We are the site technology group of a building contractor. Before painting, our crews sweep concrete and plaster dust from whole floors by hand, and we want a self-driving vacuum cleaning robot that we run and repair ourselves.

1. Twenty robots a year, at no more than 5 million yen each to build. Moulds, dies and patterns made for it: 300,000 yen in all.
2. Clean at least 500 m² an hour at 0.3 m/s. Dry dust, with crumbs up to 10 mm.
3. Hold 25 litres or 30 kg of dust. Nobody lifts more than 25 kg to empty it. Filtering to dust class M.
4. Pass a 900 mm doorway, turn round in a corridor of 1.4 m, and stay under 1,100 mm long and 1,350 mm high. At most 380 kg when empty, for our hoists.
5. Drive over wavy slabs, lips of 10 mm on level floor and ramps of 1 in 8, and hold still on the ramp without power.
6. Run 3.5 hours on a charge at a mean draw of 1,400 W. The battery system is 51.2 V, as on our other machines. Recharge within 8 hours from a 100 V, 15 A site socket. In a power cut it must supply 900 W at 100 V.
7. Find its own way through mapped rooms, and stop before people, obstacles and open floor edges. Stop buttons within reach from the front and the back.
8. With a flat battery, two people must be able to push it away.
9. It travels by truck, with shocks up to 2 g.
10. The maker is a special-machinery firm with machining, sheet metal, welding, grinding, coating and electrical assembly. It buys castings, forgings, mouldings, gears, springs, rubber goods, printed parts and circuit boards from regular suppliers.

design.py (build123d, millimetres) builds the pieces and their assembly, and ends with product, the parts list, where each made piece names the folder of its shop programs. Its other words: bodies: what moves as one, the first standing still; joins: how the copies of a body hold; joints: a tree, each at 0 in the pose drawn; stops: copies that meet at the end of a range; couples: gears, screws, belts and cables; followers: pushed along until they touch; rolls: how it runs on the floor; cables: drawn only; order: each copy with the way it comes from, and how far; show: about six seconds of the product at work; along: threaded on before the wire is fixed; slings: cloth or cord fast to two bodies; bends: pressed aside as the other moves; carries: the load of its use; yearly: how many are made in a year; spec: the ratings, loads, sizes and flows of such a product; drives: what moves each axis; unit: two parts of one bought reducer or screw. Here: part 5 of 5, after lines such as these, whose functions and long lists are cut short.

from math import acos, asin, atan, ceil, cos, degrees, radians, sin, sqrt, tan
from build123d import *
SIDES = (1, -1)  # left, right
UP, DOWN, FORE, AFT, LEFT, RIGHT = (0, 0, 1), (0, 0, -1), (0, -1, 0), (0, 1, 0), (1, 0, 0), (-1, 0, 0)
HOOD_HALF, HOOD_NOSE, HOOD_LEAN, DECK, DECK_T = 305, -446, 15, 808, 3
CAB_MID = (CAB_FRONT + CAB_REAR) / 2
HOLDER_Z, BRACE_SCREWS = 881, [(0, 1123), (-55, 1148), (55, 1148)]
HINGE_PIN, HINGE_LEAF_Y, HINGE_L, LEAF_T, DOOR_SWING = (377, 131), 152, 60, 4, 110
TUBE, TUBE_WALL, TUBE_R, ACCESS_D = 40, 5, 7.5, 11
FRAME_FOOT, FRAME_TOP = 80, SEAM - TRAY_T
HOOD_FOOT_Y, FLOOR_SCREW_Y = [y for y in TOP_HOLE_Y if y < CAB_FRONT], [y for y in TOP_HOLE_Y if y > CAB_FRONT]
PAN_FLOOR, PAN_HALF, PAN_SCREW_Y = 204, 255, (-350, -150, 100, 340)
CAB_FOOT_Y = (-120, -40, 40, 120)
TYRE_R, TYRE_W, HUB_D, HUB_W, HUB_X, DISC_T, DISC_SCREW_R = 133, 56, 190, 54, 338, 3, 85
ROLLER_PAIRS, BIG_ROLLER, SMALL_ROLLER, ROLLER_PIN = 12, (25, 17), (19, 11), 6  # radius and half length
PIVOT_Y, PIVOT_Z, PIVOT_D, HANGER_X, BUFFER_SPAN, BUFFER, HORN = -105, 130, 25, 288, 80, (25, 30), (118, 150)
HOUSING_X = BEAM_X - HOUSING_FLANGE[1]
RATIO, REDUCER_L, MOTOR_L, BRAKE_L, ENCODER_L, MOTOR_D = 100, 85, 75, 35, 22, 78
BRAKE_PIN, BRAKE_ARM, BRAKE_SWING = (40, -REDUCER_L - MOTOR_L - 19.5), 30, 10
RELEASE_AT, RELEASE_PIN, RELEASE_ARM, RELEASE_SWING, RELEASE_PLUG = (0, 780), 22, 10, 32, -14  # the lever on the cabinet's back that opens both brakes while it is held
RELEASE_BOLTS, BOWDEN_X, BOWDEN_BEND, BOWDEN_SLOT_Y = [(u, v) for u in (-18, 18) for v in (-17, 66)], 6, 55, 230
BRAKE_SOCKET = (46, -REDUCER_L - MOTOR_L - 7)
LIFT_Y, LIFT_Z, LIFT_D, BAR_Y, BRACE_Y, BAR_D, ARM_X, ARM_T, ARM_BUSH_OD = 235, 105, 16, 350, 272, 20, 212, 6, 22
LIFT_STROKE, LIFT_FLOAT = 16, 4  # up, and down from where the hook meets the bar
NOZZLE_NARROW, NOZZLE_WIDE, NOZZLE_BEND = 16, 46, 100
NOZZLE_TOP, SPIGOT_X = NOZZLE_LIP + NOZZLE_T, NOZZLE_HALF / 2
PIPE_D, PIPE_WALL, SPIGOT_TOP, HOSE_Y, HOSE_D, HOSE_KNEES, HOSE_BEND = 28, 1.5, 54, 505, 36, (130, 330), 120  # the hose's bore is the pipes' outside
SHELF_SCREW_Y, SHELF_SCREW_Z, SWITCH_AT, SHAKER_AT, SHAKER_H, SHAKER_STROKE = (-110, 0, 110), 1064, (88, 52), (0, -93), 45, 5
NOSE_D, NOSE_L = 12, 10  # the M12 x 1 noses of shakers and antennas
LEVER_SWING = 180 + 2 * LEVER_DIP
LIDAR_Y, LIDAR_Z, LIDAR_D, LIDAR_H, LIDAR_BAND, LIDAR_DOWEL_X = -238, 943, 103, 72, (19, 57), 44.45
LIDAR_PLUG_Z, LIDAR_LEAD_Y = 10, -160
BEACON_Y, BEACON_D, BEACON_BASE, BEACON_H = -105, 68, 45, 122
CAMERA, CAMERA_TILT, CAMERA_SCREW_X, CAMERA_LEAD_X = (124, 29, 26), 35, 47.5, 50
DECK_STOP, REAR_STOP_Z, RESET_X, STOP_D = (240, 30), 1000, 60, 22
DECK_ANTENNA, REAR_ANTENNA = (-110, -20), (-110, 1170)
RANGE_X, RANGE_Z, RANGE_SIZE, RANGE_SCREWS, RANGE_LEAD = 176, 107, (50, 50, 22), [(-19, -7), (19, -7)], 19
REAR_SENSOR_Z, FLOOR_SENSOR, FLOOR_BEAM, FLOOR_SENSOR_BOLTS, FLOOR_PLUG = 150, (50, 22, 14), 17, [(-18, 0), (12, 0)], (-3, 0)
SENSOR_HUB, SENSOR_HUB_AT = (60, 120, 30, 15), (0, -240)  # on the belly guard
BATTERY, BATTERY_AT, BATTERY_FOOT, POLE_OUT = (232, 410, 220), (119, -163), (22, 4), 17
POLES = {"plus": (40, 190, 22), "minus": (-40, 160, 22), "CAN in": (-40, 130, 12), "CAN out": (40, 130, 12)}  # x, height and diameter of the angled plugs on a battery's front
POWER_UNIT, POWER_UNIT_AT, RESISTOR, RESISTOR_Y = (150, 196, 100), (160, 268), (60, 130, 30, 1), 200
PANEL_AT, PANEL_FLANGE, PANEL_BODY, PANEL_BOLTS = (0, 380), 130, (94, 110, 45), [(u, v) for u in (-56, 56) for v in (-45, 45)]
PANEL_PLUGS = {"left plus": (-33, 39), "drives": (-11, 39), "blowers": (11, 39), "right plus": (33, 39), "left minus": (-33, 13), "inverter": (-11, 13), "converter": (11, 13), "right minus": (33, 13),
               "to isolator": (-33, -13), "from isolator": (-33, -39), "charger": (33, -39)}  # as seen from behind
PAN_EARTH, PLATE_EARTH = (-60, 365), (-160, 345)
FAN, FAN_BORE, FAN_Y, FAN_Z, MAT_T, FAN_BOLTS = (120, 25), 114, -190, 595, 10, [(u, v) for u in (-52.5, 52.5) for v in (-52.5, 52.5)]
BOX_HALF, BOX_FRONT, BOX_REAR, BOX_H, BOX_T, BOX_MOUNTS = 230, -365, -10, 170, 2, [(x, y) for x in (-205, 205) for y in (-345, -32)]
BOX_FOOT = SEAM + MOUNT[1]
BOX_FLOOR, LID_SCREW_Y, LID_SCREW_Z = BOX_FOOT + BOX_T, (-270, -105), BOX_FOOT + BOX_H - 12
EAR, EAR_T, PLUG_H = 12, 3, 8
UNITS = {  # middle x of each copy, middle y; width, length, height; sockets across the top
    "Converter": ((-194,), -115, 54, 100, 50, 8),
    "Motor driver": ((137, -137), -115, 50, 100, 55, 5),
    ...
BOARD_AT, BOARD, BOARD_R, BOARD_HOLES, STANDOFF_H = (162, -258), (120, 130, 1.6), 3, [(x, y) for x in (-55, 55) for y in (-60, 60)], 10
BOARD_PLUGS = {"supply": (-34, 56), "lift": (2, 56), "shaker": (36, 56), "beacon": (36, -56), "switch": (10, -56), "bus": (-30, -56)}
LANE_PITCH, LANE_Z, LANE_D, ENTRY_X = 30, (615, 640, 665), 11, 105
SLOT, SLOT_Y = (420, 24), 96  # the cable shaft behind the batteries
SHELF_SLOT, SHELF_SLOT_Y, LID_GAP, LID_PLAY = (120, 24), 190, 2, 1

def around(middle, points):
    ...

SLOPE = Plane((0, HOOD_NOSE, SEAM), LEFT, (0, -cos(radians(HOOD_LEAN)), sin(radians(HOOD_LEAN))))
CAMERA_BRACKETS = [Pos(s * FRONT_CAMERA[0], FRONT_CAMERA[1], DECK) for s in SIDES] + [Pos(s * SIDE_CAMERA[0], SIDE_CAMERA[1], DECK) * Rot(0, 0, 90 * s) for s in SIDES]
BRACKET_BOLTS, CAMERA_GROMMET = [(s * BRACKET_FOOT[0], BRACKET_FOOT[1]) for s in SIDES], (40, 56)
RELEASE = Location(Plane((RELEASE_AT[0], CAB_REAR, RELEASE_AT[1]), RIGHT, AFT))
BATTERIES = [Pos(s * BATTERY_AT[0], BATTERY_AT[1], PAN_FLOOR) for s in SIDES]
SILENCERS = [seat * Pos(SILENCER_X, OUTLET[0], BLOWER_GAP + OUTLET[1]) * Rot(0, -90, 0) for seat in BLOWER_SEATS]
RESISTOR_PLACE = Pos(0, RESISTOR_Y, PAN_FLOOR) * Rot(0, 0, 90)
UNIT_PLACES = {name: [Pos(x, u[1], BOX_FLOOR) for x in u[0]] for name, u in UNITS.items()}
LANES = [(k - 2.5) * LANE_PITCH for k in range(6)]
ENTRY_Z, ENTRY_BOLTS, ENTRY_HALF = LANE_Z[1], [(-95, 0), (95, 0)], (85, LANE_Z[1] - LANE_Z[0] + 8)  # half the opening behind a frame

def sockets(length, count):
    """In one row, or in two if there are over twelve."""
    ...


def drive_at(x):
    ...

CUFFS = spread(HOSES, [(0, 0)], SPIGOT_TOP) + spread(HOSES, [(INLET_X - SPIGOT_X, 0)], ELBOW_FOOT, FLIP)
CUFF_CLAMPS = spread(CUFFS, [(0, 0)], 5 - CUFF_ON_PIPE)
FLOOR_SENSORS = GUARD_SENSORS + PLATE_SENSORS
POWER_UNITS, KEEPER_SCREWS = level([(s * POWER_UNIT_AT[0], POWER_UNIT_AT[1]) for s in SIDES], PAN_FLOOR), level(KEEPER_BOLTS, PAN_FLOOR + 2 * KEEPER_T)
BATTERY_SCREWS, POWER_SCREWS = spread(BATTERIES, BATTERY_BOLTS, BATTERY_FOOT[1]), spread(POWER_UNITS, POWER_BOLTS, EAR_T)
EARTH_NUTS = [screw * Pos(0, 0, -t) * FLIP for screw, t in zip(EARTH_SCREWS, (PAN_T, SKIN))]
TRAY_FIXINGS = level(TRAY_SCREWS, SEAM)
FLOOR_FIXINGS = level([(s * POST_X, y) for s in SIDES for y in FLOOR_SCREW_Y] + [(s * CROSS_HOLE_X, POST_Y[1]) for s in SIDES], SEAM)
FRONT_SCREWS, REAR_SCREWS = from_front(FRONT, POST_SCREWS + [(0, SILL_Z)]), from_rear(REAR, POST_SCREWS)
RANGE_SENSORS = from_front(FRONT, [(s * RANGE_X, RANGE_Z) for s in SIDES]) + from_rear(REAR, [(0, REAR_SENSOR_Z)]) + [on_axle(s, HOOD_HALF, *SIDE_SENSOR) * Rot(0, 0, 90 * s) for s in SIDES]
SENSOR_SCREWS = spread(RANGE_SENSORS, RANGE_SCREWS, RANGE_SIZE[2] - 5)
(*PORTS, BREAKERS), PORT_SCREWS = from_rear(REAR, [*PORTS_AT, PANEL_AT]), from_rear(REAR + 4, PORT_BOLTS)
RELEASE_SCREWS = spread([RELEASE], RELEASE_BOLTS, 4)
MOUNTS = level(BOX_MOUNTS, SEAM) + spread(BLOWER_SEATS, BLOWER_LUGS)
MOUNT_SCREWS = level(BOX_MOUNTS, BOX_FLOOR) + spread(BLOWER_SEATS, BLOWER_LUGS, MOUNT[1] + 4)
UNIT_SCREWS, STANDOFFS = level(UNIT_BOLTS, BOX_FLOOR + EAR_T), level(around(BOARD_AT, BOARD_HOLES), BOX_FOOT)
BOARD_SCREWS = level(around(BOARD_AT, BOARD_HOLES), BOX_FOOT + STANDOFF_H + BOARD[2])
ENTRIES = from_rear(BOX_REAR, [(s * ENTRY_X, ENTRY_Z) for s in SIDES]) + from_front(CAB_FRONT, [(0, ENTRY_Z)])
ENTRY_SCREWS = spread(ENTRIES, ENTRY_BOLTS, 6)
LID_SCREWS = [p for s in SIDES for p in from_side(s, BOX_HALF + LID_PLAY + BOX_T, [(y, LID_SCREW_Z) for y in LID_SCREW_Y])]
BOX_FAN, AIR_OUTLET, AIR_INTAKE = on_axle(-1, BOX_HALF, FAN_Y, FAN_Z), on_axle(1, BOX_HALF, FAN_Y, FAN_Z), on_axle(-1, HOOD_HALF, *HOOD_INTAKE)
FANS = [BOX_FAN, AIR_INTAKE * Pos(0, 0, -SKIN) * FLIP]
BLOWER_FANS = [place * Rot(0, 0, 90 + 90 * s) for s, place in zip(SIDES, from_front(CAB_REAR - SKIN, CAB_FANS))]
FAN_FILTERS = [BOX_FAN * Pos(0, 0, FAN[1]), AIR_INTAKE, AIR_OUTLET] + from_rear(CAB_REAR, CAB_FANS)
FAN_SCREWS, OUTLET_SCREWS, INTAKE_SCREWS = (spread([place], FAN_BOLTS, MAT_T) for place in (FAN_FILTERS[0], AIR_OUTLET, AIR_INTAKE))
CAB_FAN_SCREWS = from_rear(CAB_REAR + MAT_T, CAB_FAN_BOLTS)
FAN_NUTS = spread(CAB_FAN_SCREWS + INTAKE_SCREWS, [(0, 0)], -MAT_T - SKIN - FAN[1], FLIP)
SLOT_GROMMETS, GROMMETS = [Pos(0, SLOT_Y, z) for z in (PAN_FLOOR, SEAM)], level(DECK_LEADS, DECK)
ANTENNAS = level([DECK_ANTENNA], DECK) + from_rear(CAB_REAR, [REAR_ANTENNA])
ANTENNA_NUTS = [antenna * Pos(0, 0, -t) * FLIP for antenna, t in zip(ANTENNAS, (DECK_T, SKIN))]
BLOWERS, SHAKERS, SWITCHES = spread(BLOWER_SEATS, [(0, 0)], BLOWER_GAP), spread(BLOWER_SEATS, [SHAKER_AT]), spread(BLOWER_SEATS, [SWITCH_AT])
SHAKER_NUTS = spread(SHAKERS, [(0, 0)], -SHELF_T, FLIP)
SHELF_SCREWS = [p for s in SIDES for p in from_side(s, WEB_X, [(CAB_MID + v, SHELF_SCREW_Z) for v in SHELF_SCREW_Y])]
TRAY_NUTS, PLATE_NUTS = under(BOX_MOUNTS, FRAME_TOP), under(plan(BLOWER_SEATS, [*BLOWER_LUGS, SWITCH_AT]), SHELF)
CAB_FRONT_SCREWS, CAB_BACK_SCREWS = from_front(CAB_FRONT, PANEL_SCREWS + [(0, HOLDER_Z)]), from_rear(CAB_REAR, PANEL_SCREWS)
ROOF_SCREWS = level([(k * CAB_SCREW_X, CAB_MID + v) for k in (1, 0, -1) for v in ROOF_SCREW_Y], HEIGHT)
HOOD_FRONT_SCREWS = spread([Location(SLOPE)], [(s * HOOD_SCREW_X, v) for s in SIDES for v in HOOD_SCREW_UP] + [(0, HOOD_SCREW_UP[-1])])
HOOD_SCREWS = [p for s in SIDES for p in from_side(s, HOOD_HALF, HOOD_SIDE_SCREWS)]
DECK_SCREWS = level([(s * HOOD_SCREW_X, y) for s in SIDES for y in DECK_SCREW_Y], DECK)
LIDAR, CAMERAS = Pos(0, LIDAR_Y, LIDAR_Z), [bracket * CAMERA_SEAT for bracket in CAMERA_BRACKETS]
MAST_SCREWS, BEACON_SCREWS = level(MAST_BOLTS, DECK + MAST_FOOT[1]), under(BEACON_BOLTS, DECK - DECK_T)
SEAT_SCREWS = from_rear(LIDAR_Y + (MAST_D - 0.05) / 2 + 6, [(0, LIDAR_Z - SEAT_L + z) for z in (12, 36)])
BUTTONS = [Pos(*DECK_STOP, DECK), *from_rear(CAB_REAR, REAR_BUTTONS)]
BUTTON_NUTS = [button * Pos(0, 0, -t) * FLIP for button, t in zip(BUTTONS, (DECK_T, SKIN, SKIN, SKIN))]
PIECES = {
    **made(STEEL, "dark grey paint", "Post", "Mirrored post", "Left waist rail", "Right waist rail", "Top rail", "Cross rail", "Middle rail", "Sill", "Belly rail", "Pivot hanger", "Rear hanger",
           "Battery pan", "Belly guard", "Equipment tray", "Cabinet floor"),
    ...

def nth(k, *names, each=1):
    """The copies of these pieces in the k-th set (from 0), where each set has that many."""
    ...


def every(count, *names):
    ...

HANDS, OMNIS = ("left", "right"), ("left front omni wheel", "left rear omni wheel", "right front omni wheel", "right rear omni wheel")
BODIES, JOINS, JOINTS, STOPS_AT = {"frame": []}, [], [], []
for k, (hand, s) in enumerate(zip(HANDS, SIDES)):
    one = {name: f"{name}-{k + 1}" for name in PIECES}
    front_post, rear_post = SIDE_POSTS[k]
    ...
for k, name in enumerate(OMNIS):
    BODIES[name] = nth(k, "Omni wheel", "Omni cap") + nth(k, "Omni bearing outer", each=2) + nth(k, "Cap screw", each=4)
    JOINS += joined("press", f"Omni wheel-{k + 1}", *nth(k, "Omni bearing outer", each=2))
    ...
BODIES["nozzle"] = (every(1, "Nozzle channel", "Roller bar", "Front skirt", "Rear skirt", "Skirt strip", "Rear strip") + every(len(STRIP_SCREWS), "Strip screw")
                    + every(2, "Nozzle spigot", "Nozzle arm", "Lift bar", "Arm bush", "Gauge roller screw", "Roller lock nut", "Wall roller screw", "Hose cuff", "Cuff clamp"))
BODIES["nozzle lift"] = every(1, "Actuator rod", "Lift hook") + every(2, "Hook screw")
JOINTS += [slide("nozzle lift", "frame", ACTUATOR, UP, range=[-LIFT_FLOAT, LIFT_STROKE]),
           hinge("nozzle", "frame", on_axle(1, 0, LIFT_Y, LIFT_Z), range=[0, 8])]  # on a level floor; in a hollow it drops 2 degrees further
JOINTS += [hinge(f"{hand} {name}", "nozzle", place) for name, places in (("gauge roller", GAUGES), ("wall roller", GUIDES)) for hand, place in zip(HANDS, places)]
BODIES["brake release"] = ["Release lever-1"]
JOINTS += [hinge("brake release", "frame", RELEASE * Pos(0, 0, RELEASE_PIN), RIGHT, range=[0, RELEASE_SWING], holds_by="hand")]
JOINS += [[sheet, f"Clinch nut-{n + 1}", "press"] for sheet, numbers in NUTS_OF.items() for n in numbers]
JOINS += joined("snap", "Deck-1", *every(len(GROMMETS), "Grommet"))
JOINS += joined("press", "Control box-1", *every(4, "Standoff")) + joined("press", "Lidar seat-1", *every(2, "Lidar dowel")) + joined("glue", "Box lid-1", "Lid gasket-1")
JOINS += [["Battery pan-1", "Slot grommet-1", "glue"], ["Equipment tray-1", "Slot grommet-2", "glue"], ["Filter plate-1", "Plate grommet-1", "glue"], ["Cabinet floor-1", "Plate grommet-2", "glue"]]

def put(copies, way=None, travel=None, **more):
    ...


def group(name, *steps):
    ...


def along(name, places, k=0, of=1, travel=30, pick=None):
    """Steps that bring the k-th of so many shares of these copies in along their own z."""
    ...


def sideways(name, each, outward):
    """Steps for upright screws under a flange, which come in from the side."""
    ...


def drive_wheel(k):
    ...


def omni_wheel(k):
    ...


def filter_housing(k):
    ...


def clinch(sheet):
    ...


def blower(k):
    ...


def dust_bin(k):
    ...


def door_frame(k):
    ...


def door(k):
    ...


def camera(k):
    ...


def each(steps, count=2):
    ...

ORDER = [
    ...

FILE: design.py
    *each(drive_wheel), *each(omni_wheel, 4),
    *put(every(2, "Battery"), FORE, 520), *along("Battery screw", BATTERY_SCREWS),
    *put(every(1, "Inverter", "Charger"), UP, 300), *along("Power unit screw", POWER_SCREWS),
    *put("Cabinet floor-1", UP, 20), *along("Floor screw", FLOOR_FIXINGS), *put("Plate grommet-2", UP, 20),
    *each(filter_housing), *each(door_frame),
    *group("vacuum unit", put("Filter plate-1"), put(["@left filter housing", "@right filter housing"], DOWN, 110), put(every(2, "Vacuum switch") + ["Plate grommet-1"], UP, 50),
           *[put(nth(k, "Filter shaker", "Shaker plunger"), UP, 50) for k in range(2)], along("Rubber mount", MOUNTS, pick=range(4, 10)),
           along("Plate lock nut", PLATE_NUTS, travel=220), along("Shaker nut", SHAKER_NUTS, travel=220), put(every(2, "Tie rod"), UP, 200), put(every(2, "Tie rod nut", "Blower gasket"), UP, 20),
           put(every(2, "Filter gasket", "Bin gasket"), DOWN, 220), each(blower), along("Mount screw", MOUNT_SCREWS, pick=range(4, 10)),
           put("@left door frame", LEFT, 50), put("@right door frame", RIGHT, 50), along("Filter plate screw", SHELF_SCREWS),
           *[put(nth(k, "Frame lock nut", each=len(SHELF_SCREW_Y)), path=[[-40 * s, 0, 0], [0, 0, 160]]) for k, s in enumerate(SIDES)]),
    *put("@vacuum unit", UP, 240), *sideways("Door frame screw", len(CAB_FOOT_Y), 60), *each(dust_bin),
    *group("cabinet front", put("Cabinet front-1"), clinch("Cabinet front-1"), along("Cable entry", ENTRIES, 2, 3), along("Entry screw", ENTRY_SCREWS, 2, 3)),
    *put("@cabinet front", FORE, 40), *put("Cable holder-1", AFT, 290), *put("Roof brace-1", UP, 100), *along("Cabinet front screw", CAB_FRONT_SCREWS), *each(door),
    *group("tray", put("Equipment tray-1"), put("Slot grommet-2", UP, 20), along("Rubber mount", MOUNTS, pick=range(4)), along("Tray lock nut", TRAY_NUTS)),
    *put("@tray", path=[[0, -5, 0], [0, 0, 60]]), *along("Tray screw", TRAY_FIXINGS),
    *group("cabinet back", put("Cabinet back-1"), clinch("Cabinet back-1"), put(["Emergency stop button-2", "Reset button-1", "Override switch-1", "Antenna-2"], AFT, 40),
           along("Button nut", BUTTON_NUTS, travel=40, pick=(1, 2, 3)), along("Antenna nut", ANTENNA_NUTS, 1, 2), put(every(1, "Release base", "Release lever"), AFT, 20), along("Release screw", RELEASE_SCREWS),
           put(nth(1, "Cooling fan", each=2), FORE, 20), along("Fan filter", FAN_FILTERS, pick=(3, 4)), along("Cabinet fan screw", CAB_FAN_SCREWS, travel=55), along("Fan nut", FAN_NUTS, pick=range(8))),
    *put("@cabinet back", AFT, 110), *along("Cabinet back screw", CAB_BACK_SCREWS), *put("Roof-1", UP, 20), *along("Roof screw", ROOF_SCREWS),
    *put(every(1, "Left hood frame", "Right hood frame"), UP, 20), *sideways("Hood frame screw", len(HOOD_FOOT_Y), -60),
    *group("control box", put("Control box-1"), put("Box wall-1", LEFT, 20), put("Box wall-2", RIGHT, 20), clinch("Control box-1"), clinch("Box wall-1"), clinch("Box wall-2"), put(every(4, "Standoff"), DOWN, 20),
           put([f"{name}-{n + 1}" for name, places in UNIT_PLACES.items() for n in range(len(places))] + ["IO board-1"], UP, 180),
           along("Unit screw", UNIT_SCREWS), along("Board screw", BOARD_SCREWS), along("Cable entry", ENTRIES, pick=(0, 1)), along("Entry screw", ENTRY_SCREWS, pick=range(4)),
           put("Cooling fan-1", RIGHT, 30), along("Fan filter", FAN_FILTERS, pick=(0, 2)), along("Fan screw", FAN_SCREWS, travel=50), along("Outlet screw", OUTLET_SCREWS)),
    *put("@control box", path=[[0, 0, 30], [12, 0, 0], [0, 0, 280]]), *along("Mount screw", MOUNT_SCREWS, pick=range(4)),
    *group("lid", put("Box lid-1"), put("Lid gasket-1", DOWN, 40)), *put("@lid", UP, 160), *along("Lid screw", LID_SCREWS),
    *put("Front plate-1", FORE, 20), *along("Front screw", FRONT_SCREWS), *along("Range sensor", RANGE_SENSORS, pick=(0, 1)), *along("Sensor screw", SENSOR_SCREWS, pick=range(4)),
    *along("Hose cuff", CUFFS), *along("Cuff clamp", CUFF_CLAMPS, travel=45), *put(every(2, "Suction hose"), in_place="threaded"),  # it is bent to bring its ends into the cuffs
    *group("lidar", put("Lidar seat-1"), put(every(2, "Lidar dowel"), UP, 20), put(every(1, "Lidar", "Lidar window"), UP, 20), put("Lidar screw-1", DOWN, 80)),
    *group("deck", put("Deck-1"), clinch("Deck-1"), put(every(len(GROMMETS), "Grommet") + every(1, "Lidar mast", "Emergency stop button", "Antenna"), UP, 40), put(every(1, "Button nut", "Antenna nut"), DOWN, 40),
           along("Mast screw", MAST_SCREWS), put("@lidar", UP, 60), along("Seat screw", SEAT_SCREWS), put(every(1, "Beacon", "Beacon lens"), UP, 20), along("Beacon screw", BEACON_SCREWS), each(camera, 4)),
    *put("@deck", UP, 50), *along("Deck screw", DECK_SCREWS),
    *put("Hood front-1", SLOPE.z_dir, 20), *along("Hood front screw", HOOD_FRONT_SCREWS),
    *group("vented side", put("Vented hood side-1"), put("Cooling fan-2", LEFT, 20), put("Fan filter-2", RIGHT, 20), along("Intake screw", INTAKE_SCREWS, travel=55), along("Fan nut", FAN_NUTS, pick=range(8, 12))),
    *put("Hood side-1", LEFT, 20), *put("@vented side", path=[[-10, 0, 0], [0, -10, 0], [-50, 0, 0]]), *along("Hood side screw", HOOD_SCREWS),
    *along("Range sensor", RANGE_SENSORS, pick=(3, 4)), *along("Sensor screw", SENSOR_SCREWS, pick=range(6, 10)),
]


# Cables

def cable(d, *corners, finish="black rubber", end_on="frame", radius=None):
    """A cable along these corners, each rounded to four diameters, or to the radius, where the straights leave room."""
    line = [Vector(*c) for c in corners]
    ways, runs = [(b - a).normalized() for a, b in zip(line, line[1:])], [(b - a).length for a, b in zip(line, line[1:])]
    wants = [0, *[(radius or 4 * d) * tan(radians(a.get_angle(b)) / 2) for a, b in zip(ways, ways[1:])], 0]
    fits = [min(1, (run - 1) / max(a + b, 1)) for run, a, b in zip(runs, wants, wants[1:])]
    points = [(line[0], ways[0])]
    for k in range(1, len(line) - 1):
        reach = wants[k] * min(fits[k - 1], fits[k])
        points += [(line[k] - ways[k - 1] * reach, ways[k - 1]), (line[k] + ways[k] * reach, ways[k])] if reach > 0.5 else []
    through = [["frame", list(p), list(w)] for p, w in points] + [[end_on, list(line[-1]), list(ways[-1])]]
    return {"d": d, "finish": finish, "through": through}


def socket(name, n, k=0):
    """The top of the n-th socket on a unit's k-th copy, or of a plug on the board."""
    if name == "IO board":
        return (*around(BOARD_AT, [BOARD_PLUGS[n]])[0], BOX_FOOT + STANDOFF_H + BOARD[2] + PLUG_H)
    xs, y, _, length, height, count = UNITS[name]
    return (*around((xs[k], y), sockets(length, count))[n], BOX_FLOOR + height + PLUG_H)


def link(d, a, b, z=LANE_Z[0] + 5, **more):
    return cable(d, *onto(a, z)[::-1], *onto(b, z), **more)


def onto(end, z):
    return [(*end[:2], z), end]


def out_of_box(start, lane, row, y):
    """From a socket through a lane of the cable entry, and on to y."""
    z = LANE_Z[row]
    return [start, (*start[:2], z), (lane, BOX_REAR - 32, z), (lane, y, z)]


def down_shaft(start, lane, z):
    return [*out_of_box(start, lane, 0, SLOT_Y), (lane, SLOT_Y, z)]


def down_between(start, lane, z):
    """From the middle row down the shaft, between two lanes of the lower row."""
    return [*out_of_box(start, lane, 1, 30), *onto((lane - LANE_PITCH / 2, SLOT_Y, z), LANE_Z[1])]


def to_deck(start, lane, x, y, z):
    return [*out_of_box(start, lane, 2, 40), (lane, 40, z), (x, y, z)]


def to_filter_plate(start, side, n, z):
    """Through the n-th lane from the middle of the cabinet's entry, past the holder and up through the plate's slot."""
    entry = side * LANES[3 + n]
    return [*out_of_box(start, side * (n + 2) * LANE_PITCH, 1, 25), (entry, 90, ENTRY_Z), (entry, SHELF_SLOT_Y, ENTRY_Z), (0.6 * entry, SHELF_SLOT_Y, HOLDER_Z - 30), (0.6 * entry, SHELF_SLOT_Y, z)]


def into_cabinet(start, lane, row, entry):
    """Through the lowest row of the cabinet's entry, and on between the bins."""
    return [*out_of_box(start, lane, row, 25), (entry, 100, LANE_Z[0]), (entry, SHELF_SLOT_Y, LANE_Z[0])]


def point(place, *local):
    return tuple((place * Pos(*local)).position)


def camera_lead(k, lane, z):
    plug, bend = (point(CAMERAS[k], CAMERA_LEAD_X - 3, -CAMERA[1] / 2 - out, CAMERA[2] / 2) for out in (3, 18))
    hole = point(CAMERA_BRACKETS[k], *CAMERA_GROMMET, 30)
    return cable(4, *to_deck(socket("Computer", 1 + k), lane, *hole[:2], z), hole, bend, plug)


def pole(k, name, side):
    """Where the lead leaves a battery's angled plug, toward that side."""
    x, z, d = POLES[name]
    return point(BATTERIES[k], x + side * d / 2, -BATTERY[1] / 2 - POLE_OUT, z)


def round_battery(k, name):
    """From the plug to the pack's outer side; unplugged, the lead swings out of the pack's way."""
    start = pole(k, name, SIDES[k])
    return [start, (SIDES[k] * BESIDE_BATTERY, *start[1:])]


def to_panel(name, y):
    end = PANEL_ENDS[name]
    return [(end[0], y, end[2]), end]


def panel_lead(d, name, start, lane):
    """From a unit in the box to its breaker."""
    return cable(d, *down_shaft(start, lane, PANEL_ENDS[name][2]), *to_panel(name, 280))


def plugs(place, length, height, count):
    return [point(place, u, v, height + PLUG_H) for u, v in sockets(length, count)]


def to_hub(n, *corners):
    """On to the sensor hub's n-th socket."""
    return cable(5, *corners, *onto(HUB_PLUGS[n], corners[-1][2]))

def under_pan(x):
    """From the foot of the shaft forward, over the gearmotors."""
    return [(x, SLOT_Y, UNDER_PAN), (x, PIVOT_Y, UNDER_PAN)]


def brake_cable(k):
    """A Bowden cable down between the bins and through the pan's slot, from the release lever to a brake's lever."""
    s, motor, y = SIDES[k], drive_at(HOUSING_X)[k], BRAKE_PIN[0] + BRAKE_ARM
    start, end, abutment = point(RELEASE, -s * BOWDEN_X, RELEASE_ARM, RELEASE_PIN), point(motor, 0, y, BRAKE_PIN[1]), point(motor, 0, y, -REDUCER_L - MOTOR_L - BRAKE_L)
    way = cable(5, start, (start[0], 330, start[2]), (start[0], y, TYRE_R), abutment, end_on=f"{HANDS[k]} beam", radius=BOWDEN_BEND)
    way["through"][0][0] = "brake release"
    way["through"].append([f"{HANDS[k]} brake lever", list(end), [s, 0, 0]])
    return way


BESIDE_BATTERY, UNDER_PAN, UNDER_RAILS, OVER_HUB = 270, PAN_FLOOR - 13, FRAME_TOP - TUBE - 11, 150
INVERTER_PLUGS, CHARGER_PLUGS = (plugs(place, *POWER_UNIT[1:], count) for place, count in zip(POWER_UNITS, (2, 3)))
HUB_PLUGS, (RESISTOR_PLUG,) = plugs(Pos(*SENSOR_HUB_AT, FRAME_FOOT), *SENSOR_HUB[1:]), plugs(RESISTOR_PLACE, *RESISTOR[1:])
PANEL_ENDS, (SOCKET_END, _, INLET_END) = {name: point(BREAKERS, *spot, -PANEL_BODY[2] - PLUG_H) for name, spot in PANEL_PLUGS.items()}, [point(place, 0, 0, -40) for place in PORTS]
SENSOR_PLUGS, FLOOR_PLUGS = [point(place, 0, RANGE_LEAD, -4) for place in RANGE_SENSORS], [point(place, *FLOOR_PLUG, -PLUG_H) for place in FLOOR_SENSORS]
SWITCH_PLUGS, SHAKER_PLUGS = [point(place, 0, 0, 60) for place in SWITCHES], [point(place, 0, 0, SHAKER_H + PLUG_H) for place in SHAKERS]
MOTOR_PLUG, BLOWER_PLUGS = (HOUSING_X - REDUCER_L - MOTOR_L + 22, 48, TYRE_R), [point(place, 0, -54 * s, 100) for s, place in zip(SIDES, BLOWERS)]
BUTTON_PLUGS, EARTH_LUGS = [point(place, 0, 0, -32) for place in BUTTONS], [point(nut, 0, 0, 6) for nut in EARTH_NUTS]
ANTENNA_PLUGS, RELEASE_SWITCH = [point(place, 0, 0, -NOSE_L) for place in ANTENNAS], point(RELEASE, 0, RELEASE_PLUG, -PLUG_H)
FAN_PLUGS, LIDAR_PLUG = [point(place, FAN[0] / 2 + 4, 0, 12) for place in FANS + BLOWER_FANS], point(LIDAR, 0, LIDAR_D / 2 + PLUG_H, LIDAR_PLUG_Z)
PLUS, MINUS, EARTH, DATA, SAFE = "red rubber", "black rubber", "green rubber", "blue rubber", "yellow rubber"

# Rails
#   51.2 V, 82 A at most: each battery's plus and minus (25 mm2) to the breaker panel on the rear plate; there the plus passes the main breaker 100 A and the isolator.
#   51.2 V, from the panel's branch breakers, two cores each: drives, blowers and inverter 32 A each (4 mm2), converter 10 A (1.5 mm2).
#   51.2 V switched: two contactors in series, with poles of their own for the drives and for the blowers (2 x 11 A), so that coasting blowers can't feed the drives.
#   The drives' link goes on through the brake chopper to both motor drivers (4 mm2). Pushed or rolling, the motors feed it: from 0.63 m/s the chopper holds it
#   58 V, 17 A: charger, breaker 25 A, batteries (4 mm2). It lies on the batteries' side of the isolator, which therefore makes the machine dead while it charges.
#   100 V: inverter to the emergency socket and its earth-leakage breaker, charging inlet to the charger, three cores each; both earth pins and the rear plate go to the pan's earth stud.
#   24 V, 10 A: the converter's outputs to computer (4 A), IO board (4 A), safety relay with contactors and brakes (3 A), router, sensor hub and each pair of fans (1 A each).
#   12 V, 1.5 A and 5 V, 0.1 A: made on the IO board.
# Loads
#   Drive motors and encoders: their motor drivers, one hybrid cable each. Brakes: the safety relay's two brake outputs, 24 V 0.5 A, a lead each. Blowers: blower controller.
#   Drivers, controller and batteries' BMS: CAN from the computer. Lift actuator and its potentiometer, filter shakers, beacon, vacuum switches: IO board, which has RS-485 to the computer.
#   Lidar: its interface box, which has 12 V from the IO board and Ethernet to the router. Antennas: router. Cameras and inertial sensor: USB to the computer. Range and floor sensors: sensor hub.
# Stops, all by the safety relay, which has a lead to each driver for its two STO channels and its encoder output
#   Emergency stop, latched until the reset is pressed: a stop button, the computer's watchdog, the charger's lock-out contact or the brake release's switch. The relay cuts the torque (STO)
#   and the brakes' current at once, drops both contactors and the blowers' enable, and opens the lift's lead. From 0.42 m/s the robot stands in 75 mm, down the ramp in 100.
#   Protective stop, not latched: the sensor hub reports an obstacle or no floor ahead, astern or at a side. The relay cuts torque and brake current only while the wheels turn
#   toward that zone, so the robot can back off, and it goes on by itself 2 s after the zone is clear. While the override key is held, the zones are muted and the speed is watched at 0.1 m/s.
CABLES = [
    *[cable(10, *round_battery(k, name), (s * BESIDE_BATTERY, 280, PANEL_ENDS[f"{hand} {name}"][2]), *to_panel(f"{hand} {name}", 280), finish=colour)
      for k, (hand, s) in enumerate(zip(HANDS, SIDES)) for name, colour in (("plus", PLUS), ("minus", MINUS))],
    *[cable(10, *to_panel(name, 340)[::-1], point(PORTS[1], 0, v, -90), point(PORTS[1], 0, v, -40), finish=PLUS) for name, v in (("to isolator", 11), ("from isolator", -11))],
    panel_lead(9, "drives", socket("Contactor", 0), 30), panel_lead(9, "blowers", socket("Contactor", 1), -30), panel_lead(7, "converter", socket("Converter", 0), -60),
    cable(9, *to_panel("inverter", INVERTER_PLUGS[0][1])[::-1], *onto(INVERTER_PLUGS[0], PANEL_ENDS["inverter"][2])),
    cable(9, *to_panel("charger", CHARGER_PLUGS[1][1])[::-1], *onto(CHARGER_PLUGS[1], PANEL_ENDS["charger"][2])),
    cable(4, *down_shaft(socket("Safety relay", 9), -150, 350), *onto(CHARGER_PLUGS[0], 350), finish=SAFE),
    *[cable(8, *onto(plug, end[2])[::-1], end) for plug, end in ((INVERTER_PLUGS[-1], SOCKET_END), (CHARGER_PLUGS[-1], INLET_END))],
    *[cable(3, (x, y, z + 14), (x, PAN_EARTH[1], z + 14), *onto(EARTH_LUGS[0], UNDER_RAILS), finish=EARTH) for x, y, z in (SOCKET_END, INLET_END)],
    cable(3, EARTH_LUGS[1], (PLATE_EARTH[0], PAN_EARTH[1], PLATE_EARTH[1]), *onto(EARTH_LUGS[0], PLATE_EARTH[1]), finish=EARTH),
    cable(4, *down_shaft(socket("Computer", 11), -180, PAN_FLOOR + POLES["CAN in"][1]), (-BESIDE_BATTERY, 50, PAN_FLOOR + POLES["CAN in"][1]), *round_battery(1, "CAN in")[::-1], finish=DATA),
    cable(4, pole(1, "CAN out", 1), pole(0, "CAN in", -1), finish=DATA),
    *[cable(9, *down_shaft(socket("Motor driver", 0, k), s * 120, TYRE_R), (s * MOTOR_PLUG[0], *MOTOR_PLUG[1:]), finish="orange rubber", end_on=f"{HANDS[k]} beam") for k, s in enumerate(SIDES)],
    *[cable(5, *down_shaft(socket("Safety relay", 14 + k), s * 90, TYRE_R), point(drive_at(HOUSING_X)[k], 0, *BRAKE_SOCKET), finish=SAFE, end_on=f"{HANDS[k]} beam") for k, s in enumerate(SIDES)],
    *[brake_cable(k) for k in range(2)],
    cable(7, *down_between(socket("Brake chopper", 3), -150, 325), *onto(RESISTOR_PLUG, 325)),
    cable(6, *down_shaft(socket("Safety relay", 6), 60, 375), *onto((0, BAR_Y - 40, PAN_FLOOR + 135 + PLUG_H), 375)),
    *[to_hub(n, *onto(FLOOR_PLUGS[k], OVER_HUB + 4 * n)[::-1]) for n, k in enumerate((2, 3, 0, 1, 4))],
    to_hub(5, SENSOR_PLUGS[2], (0, 395, SENSOR_PLUGS[2][2]), (45, 370, SENSOR_PLUGS[2][2]), *under_pan(45)),
    *[to_hub(6 + k, plug, (plug[0], -385, plug[2]), (plug[0], -300, OVER_HUB + 25)) for k, plug in enumerate(SENSOR_PLUGS[:2])],
    *[to_hub(8 + k, plug, (s * 255, *plug[1:]), (s * 195, SLOT_Y, plug[2]), *under_pan(s * 195)) for k, (s, plug) in enumerate(zip(SIDES, SENSOR_PLUGS[3:]))],
    *[to_hub(10 + k, plug, (plug[0], 380, plug[2]), (plug[0], 310, UNDER_RAILS), (s * 75, SLOT_Y, UNDER_RAILS), *under_pan(s * 75)) for k, (s, plug) in enumerate(zip(SIDES, FLOOR_PLUGS[5:]))],
    to_hub(12, *out_of_box(socket("Converter", 5), 180, 0, SLOT_Y), *under_pan(180)),
    to_hub(13, *down_between(socket("Computer", 6), 180, UNDER_PAN), under_pan(165)[1]),
    to_hub(14, *out_of_box(socket("Safety relay", 7), 150, 0, SLOT_Y), *under_pan(150)),
    *[cable(7, *to_filter_plate(socket("Blower controller", k), s, 2, plug[2]), (s * 90, *plug[1:]), plug) for k, (s, plug) in enumerate(zip(SIDES, BLOWER_PLUGS))],
    cable(5, *to_filter_plate(socket("IO board", "shaker"), 1, 1, 1125), *onto(SHAKER_PLUGS[0], 1125)),
    cable(4, *onto(SHAKER_PLUGS[0], 1122)[::-1], (60, 235, 1122), (SHAKER_PLUGS[1][0], 235, 1122), *onto(SHAKER_PLUGS[1], 1122)),
    cable(4, *to_filter_plate(socket("IO board", "switch"), -1, 1, 1128), *onto(SWITCH_PLUGS[1], 1128)),
    link(4, SWITCH_PLUGS[1], SWITCH_PLUGS[0], 1135),
    cable(3, *to_filter_plate(socket("Converter", 7), 1, 0, FAN_PLUGS[2][2]), (9, *FAN_PLUGS[2][1:]), FAN_PLUGS[2]),
    cable(3, FAN_PLUGS[2], FAN_PLUGS[3]),
    cable(5, *to_filter_plate(socket("Router", 4), -1, 0, REAR_ANTENNA[1]), (REAR_ANTENNA[0], 400, REAR_ANTENNA[1]), ANTENNA_PLUGS[1]),
    cable(6, *into_cabinet(socket("Safety relay", 0), 30, 1, LANES[3]), (LANES[3], CAB_MID, LANE_Z[0]), (LANES[3], CAB_MID, REAR_STOP_Z), point(BUTTONS[1], 0, 0, -80), BUTTON_PLUGS[1], finish=SAFE),
    cable(4, BUTTON_PLUGS[1], point(BUTTONS[1], 0, 0, -55), point(BUTTONS[2], 0, 0, -55), BUTTON_PLUGS[2], finish=SAFE),
    cable(4, *into_cabinet(socket("Safety relay", 16), -30, 2, LANES[1]), (-30, CAB_MID, LANE_Z[0]), (-30, CAB_MID, REAR_STOP_Z), point(BUTTONS[3], 0, 0, -55), BUTTON_PLUGS[3], finish=SAFE),
    cable(4, *into_cabinet(socket("Safety relay", 10), -30, 1, LANES[2]), (LANES[2], 400, LANE_Z[0]), (0, 400, RELEASE_SWITCH[2]), RELEASE_SWITCH, finish=SAFE),
    cable(5, *to_deck(socket("Safety relay", 1), 60, *DECK_STOP, 740), BUTTON_PLUGS[0], finish=SAFE),
    cable(5, *to_deck(socket("Lidar interface", 2), 30, 0, LIDAR_LEAD_Y, 760), (0, LIDAR_LEAD_Y, LIDAR_PLUG[2]), LIDAR_PLUG),
    cable(5, *to_deck(socket("Router", 3), -90, *DECK_ANTENNA, 750), ANTENNA_PLUGS[0]),
    cable(4, *to_deck(socket("IO board", "beacon"), -60, 0, BEACON_Y, 745), (0, BEACON_Y, DECK - PLUG_H)),
    *[camera_lead(k, lane, z) for k, (lane, z) in enumerate(((150, 770), (-150, 770), (180, 760), (-180, 760)))],
    cable(3, *onto(socket("Converter", 6), 630)[::-1], (-170, FAN_Y, 630), (-170, FAN_Y, FAN_Z), point(BOX_FAN, 0, 0, 0)),
    link(3, FAN_PLUGS[0], FAN_PLUGS[1], 730),
    *[link(9, socket("Contactor", 3 + n, 0), socket("Contactor", n, 1), LANE_Z[1] - 20 * n) for n in range(2)],
    link(9, socket("Contactor", 3, 1), socket("Brake chopper", 0), LANE_Z[1] - 10),
    link(9, socket("Contactor", 4, 1), socket("Blower controller", 2), LANE_Z[1] - 10),
    *[link(9, socket("Brake chopper", 1 + k), socket("Motor driver", 1, k), LANE_Z[1] + 12) for k in range(2)],
    *[link(5, socket("Safety relay", 2 + k), socket("Contactor", 2, k), finish=SAFE) for k in range(2)],
    *[link(6, socket("Safety relay", 12 + k), socket("Motor driver", 4, k), LANE_Z[1] + 12, finish=SAFE) for k in range(2)],
    link(4, socket("Safety relay", 11), socket("Blower controller", 4), LANE_Z[2] + 9, finish=SAFE),
    link(6, socket("IO board", "lift"), socket("Safety relay", 5)),
    *[link(5, socket("Converter", n), socket(*end), LANE_Z[2] + 9) for n, end in enumerate((("Computer", 0), ("Router", 1), ("Safety relay", 4), ("IO board", "supply")), 1)],
    *[link(4, socket("Computer", n), socket(*end), finish=DATA)
      for n, end in ((5, ("Router", 2)), (7, ("Inertial sensor", 0)), (8, ("IO board", "bus")), (9, ("Motor driver", 2, 1)), (10, ("Safety relay", 8)))],
    link(4, socket("Motor driver", 3, 1), socket("Motor driver", 2), LANE_Z[2] + 15, finish=DATA),
    link(4, socket("Motor driver", 3), socket("Blower controller", 3), finish=DATA),
    link(4, socket("IO board", "bus"), socket("Lidar interface", 0)),
    link(4, socket("Lidar interface", 1), socket("Router", 0), finish=DATA),
]

product = {
    "name": "Building-site vacuum cleaning robot",
    "yearly": 20,
    "pieces": PIECES,
    "bodies": BODIES,
    "joins": JOINS,
    "joints": JOINTS,
    "stops": STOPS_AT,
    "couples": [{"follows": f"{hand} motor rotor", "drive": f"{hand} wheel", "ratio": RATIO, "between": nth(k, "Drive motor rotor", "Reducer output"), "unit": True} for k, hand in enumerate(HANDS)]
               + [{"follows": f"{hand} brake lever", "drive": "brake release", "ratio": BRAKE_SWING / RELEASE_SWING, "cable": True} for hand in HANDS],
    "followers": [{"joint": "nozzle", "between": ["Lift bar-1", "Lift hook-1"], "toward": -1},
                  *[{"joint": f"{hand} bin tray", "between": [f"Bin tray-{k + 1}", f"Bin cam-{2 * k + 1}"], "toward": -1} for k, hand in enumerate(HANDS)]],
    "bends": [[buffer, f"Rocking beam-{k + 1}"] for k in range(2) for buffer in nth(k, "Beam buffer", each=2)],
    "slings": [[hose, "frame", "nozzle"] for hose in every(2, "Suction hose")],  # they bend as the nozzle lifts, and never pull taut
    "drives": [*[{"joint": f"{hand} wheel", "by": nth(k, "Drive motor stator", "Drive motor rotor"), "rated": 50, "peak": 100, "speed": 180, "brake": True} for k, hand in enumerate(HANDS)],
               *[{"joint": f"{hand} impeller", "by": nth(k, "Blower", "Blower impeller"), "rated": 0.22, "peak": 0.4, "speed": 120000} for k, hand in enumerate(HANDS)],
               *[{"joint": f"{hand} shaker", "by": nth(k, "Filter shaker", "Shaker plunger"), "rated": 10, "peak": 25, "speed": 500} for k, hand in enumerate(HANDS)],
               {"joint": "nozzle lift", "by": every(1, "Lift actuator", "Actuator rod"), "rated": 500, "peak": 600, "speed": 10, "brake": True}],  # its screw locks itself, in place of a brake
    "rolls": {"along": list(FORE), "wheels": [[f"{hand} wheel", f"Tyre-{k + 1}"] for k, hand in enumerate(HANDS)]
              + [[name, *nth(k, "Large omni roller", "Small omni roller", each=ROLLER_PAIRS)] for k, name in enumerate(OMNIS)] + [[f"{hand} gauge roller", f"Gauge roller-{k + 1}"] for k, hand in enumerate(HANDS)]},
    "cables": CABLES,  # ring lugs, and the ties that hold the leads to frame and sheets, are left out
    "order": ORDER,
    "show": [{"move": {"nozzle lift": LIFT_STROKE}, "seconds": 0.5},
             {"move": {"nozzle lift": 0, "left impeller": 720, "right impeller": 720}, "seconds": 0.6},
             {"move": {"roll": 700, "left impeller": 3600, "right impeller": 3600}, "seconds": 2.2, "steady": True},
             {"move": {"nozzle lift": LIFT_STROKE, "left impeller": 4200, "right impeller": 4200}, "seconds": 0.5},  # at the lane's end it steps over the grit before its front skirt
             {"move": {"roll": 700 + NOZZLE_NARROW, "left impeller": 4600, "right impeller": 4600}, "seconds": 0.3},
             {"move": {"nozzle lift": 0, "left impeller": 5200, "right impeller": 5200}, "seconds": 0.5},
             {"move": {"left shaker": SHAKER_STROKE, "right shaker": SHAKER_STROKE}, "seconds": 0.2},
             {"move": {"left shaker": 0, "right shaker": 0, "nozzle lift": LIFT_STROKE, "left latch": 90}, "seconds": 0.5},
             {"move": {"left door": DOOR_SWING}, "seconds": 0.9},
             {"move": {"left bin lever": LEVER_SWING}, "seconds": 0.7},
             {"move": {"left bin": 160}, "seconds": 0.8}],
    "carries": [{"on": [f"Bin bottom-{k + 1}"], "newtons": 150} for k in range(2)],
    "spec": {"size": [790, 994, 1204], "grams": 330000, "volts": 51.2, "watts": 1400, "run_hours": 3.5,
             "flows": [{"of": "air", "bar": 0.2, "in": [s * SPIGOT_X, HOSE_Y, NOZZLE_TOP + 5], "out": point(silencer, 0, 0, 115), "bore": 20} for s, silencer in zip(SIDES, SILENCERS)]},  # 0.2 bar of vacuum
}
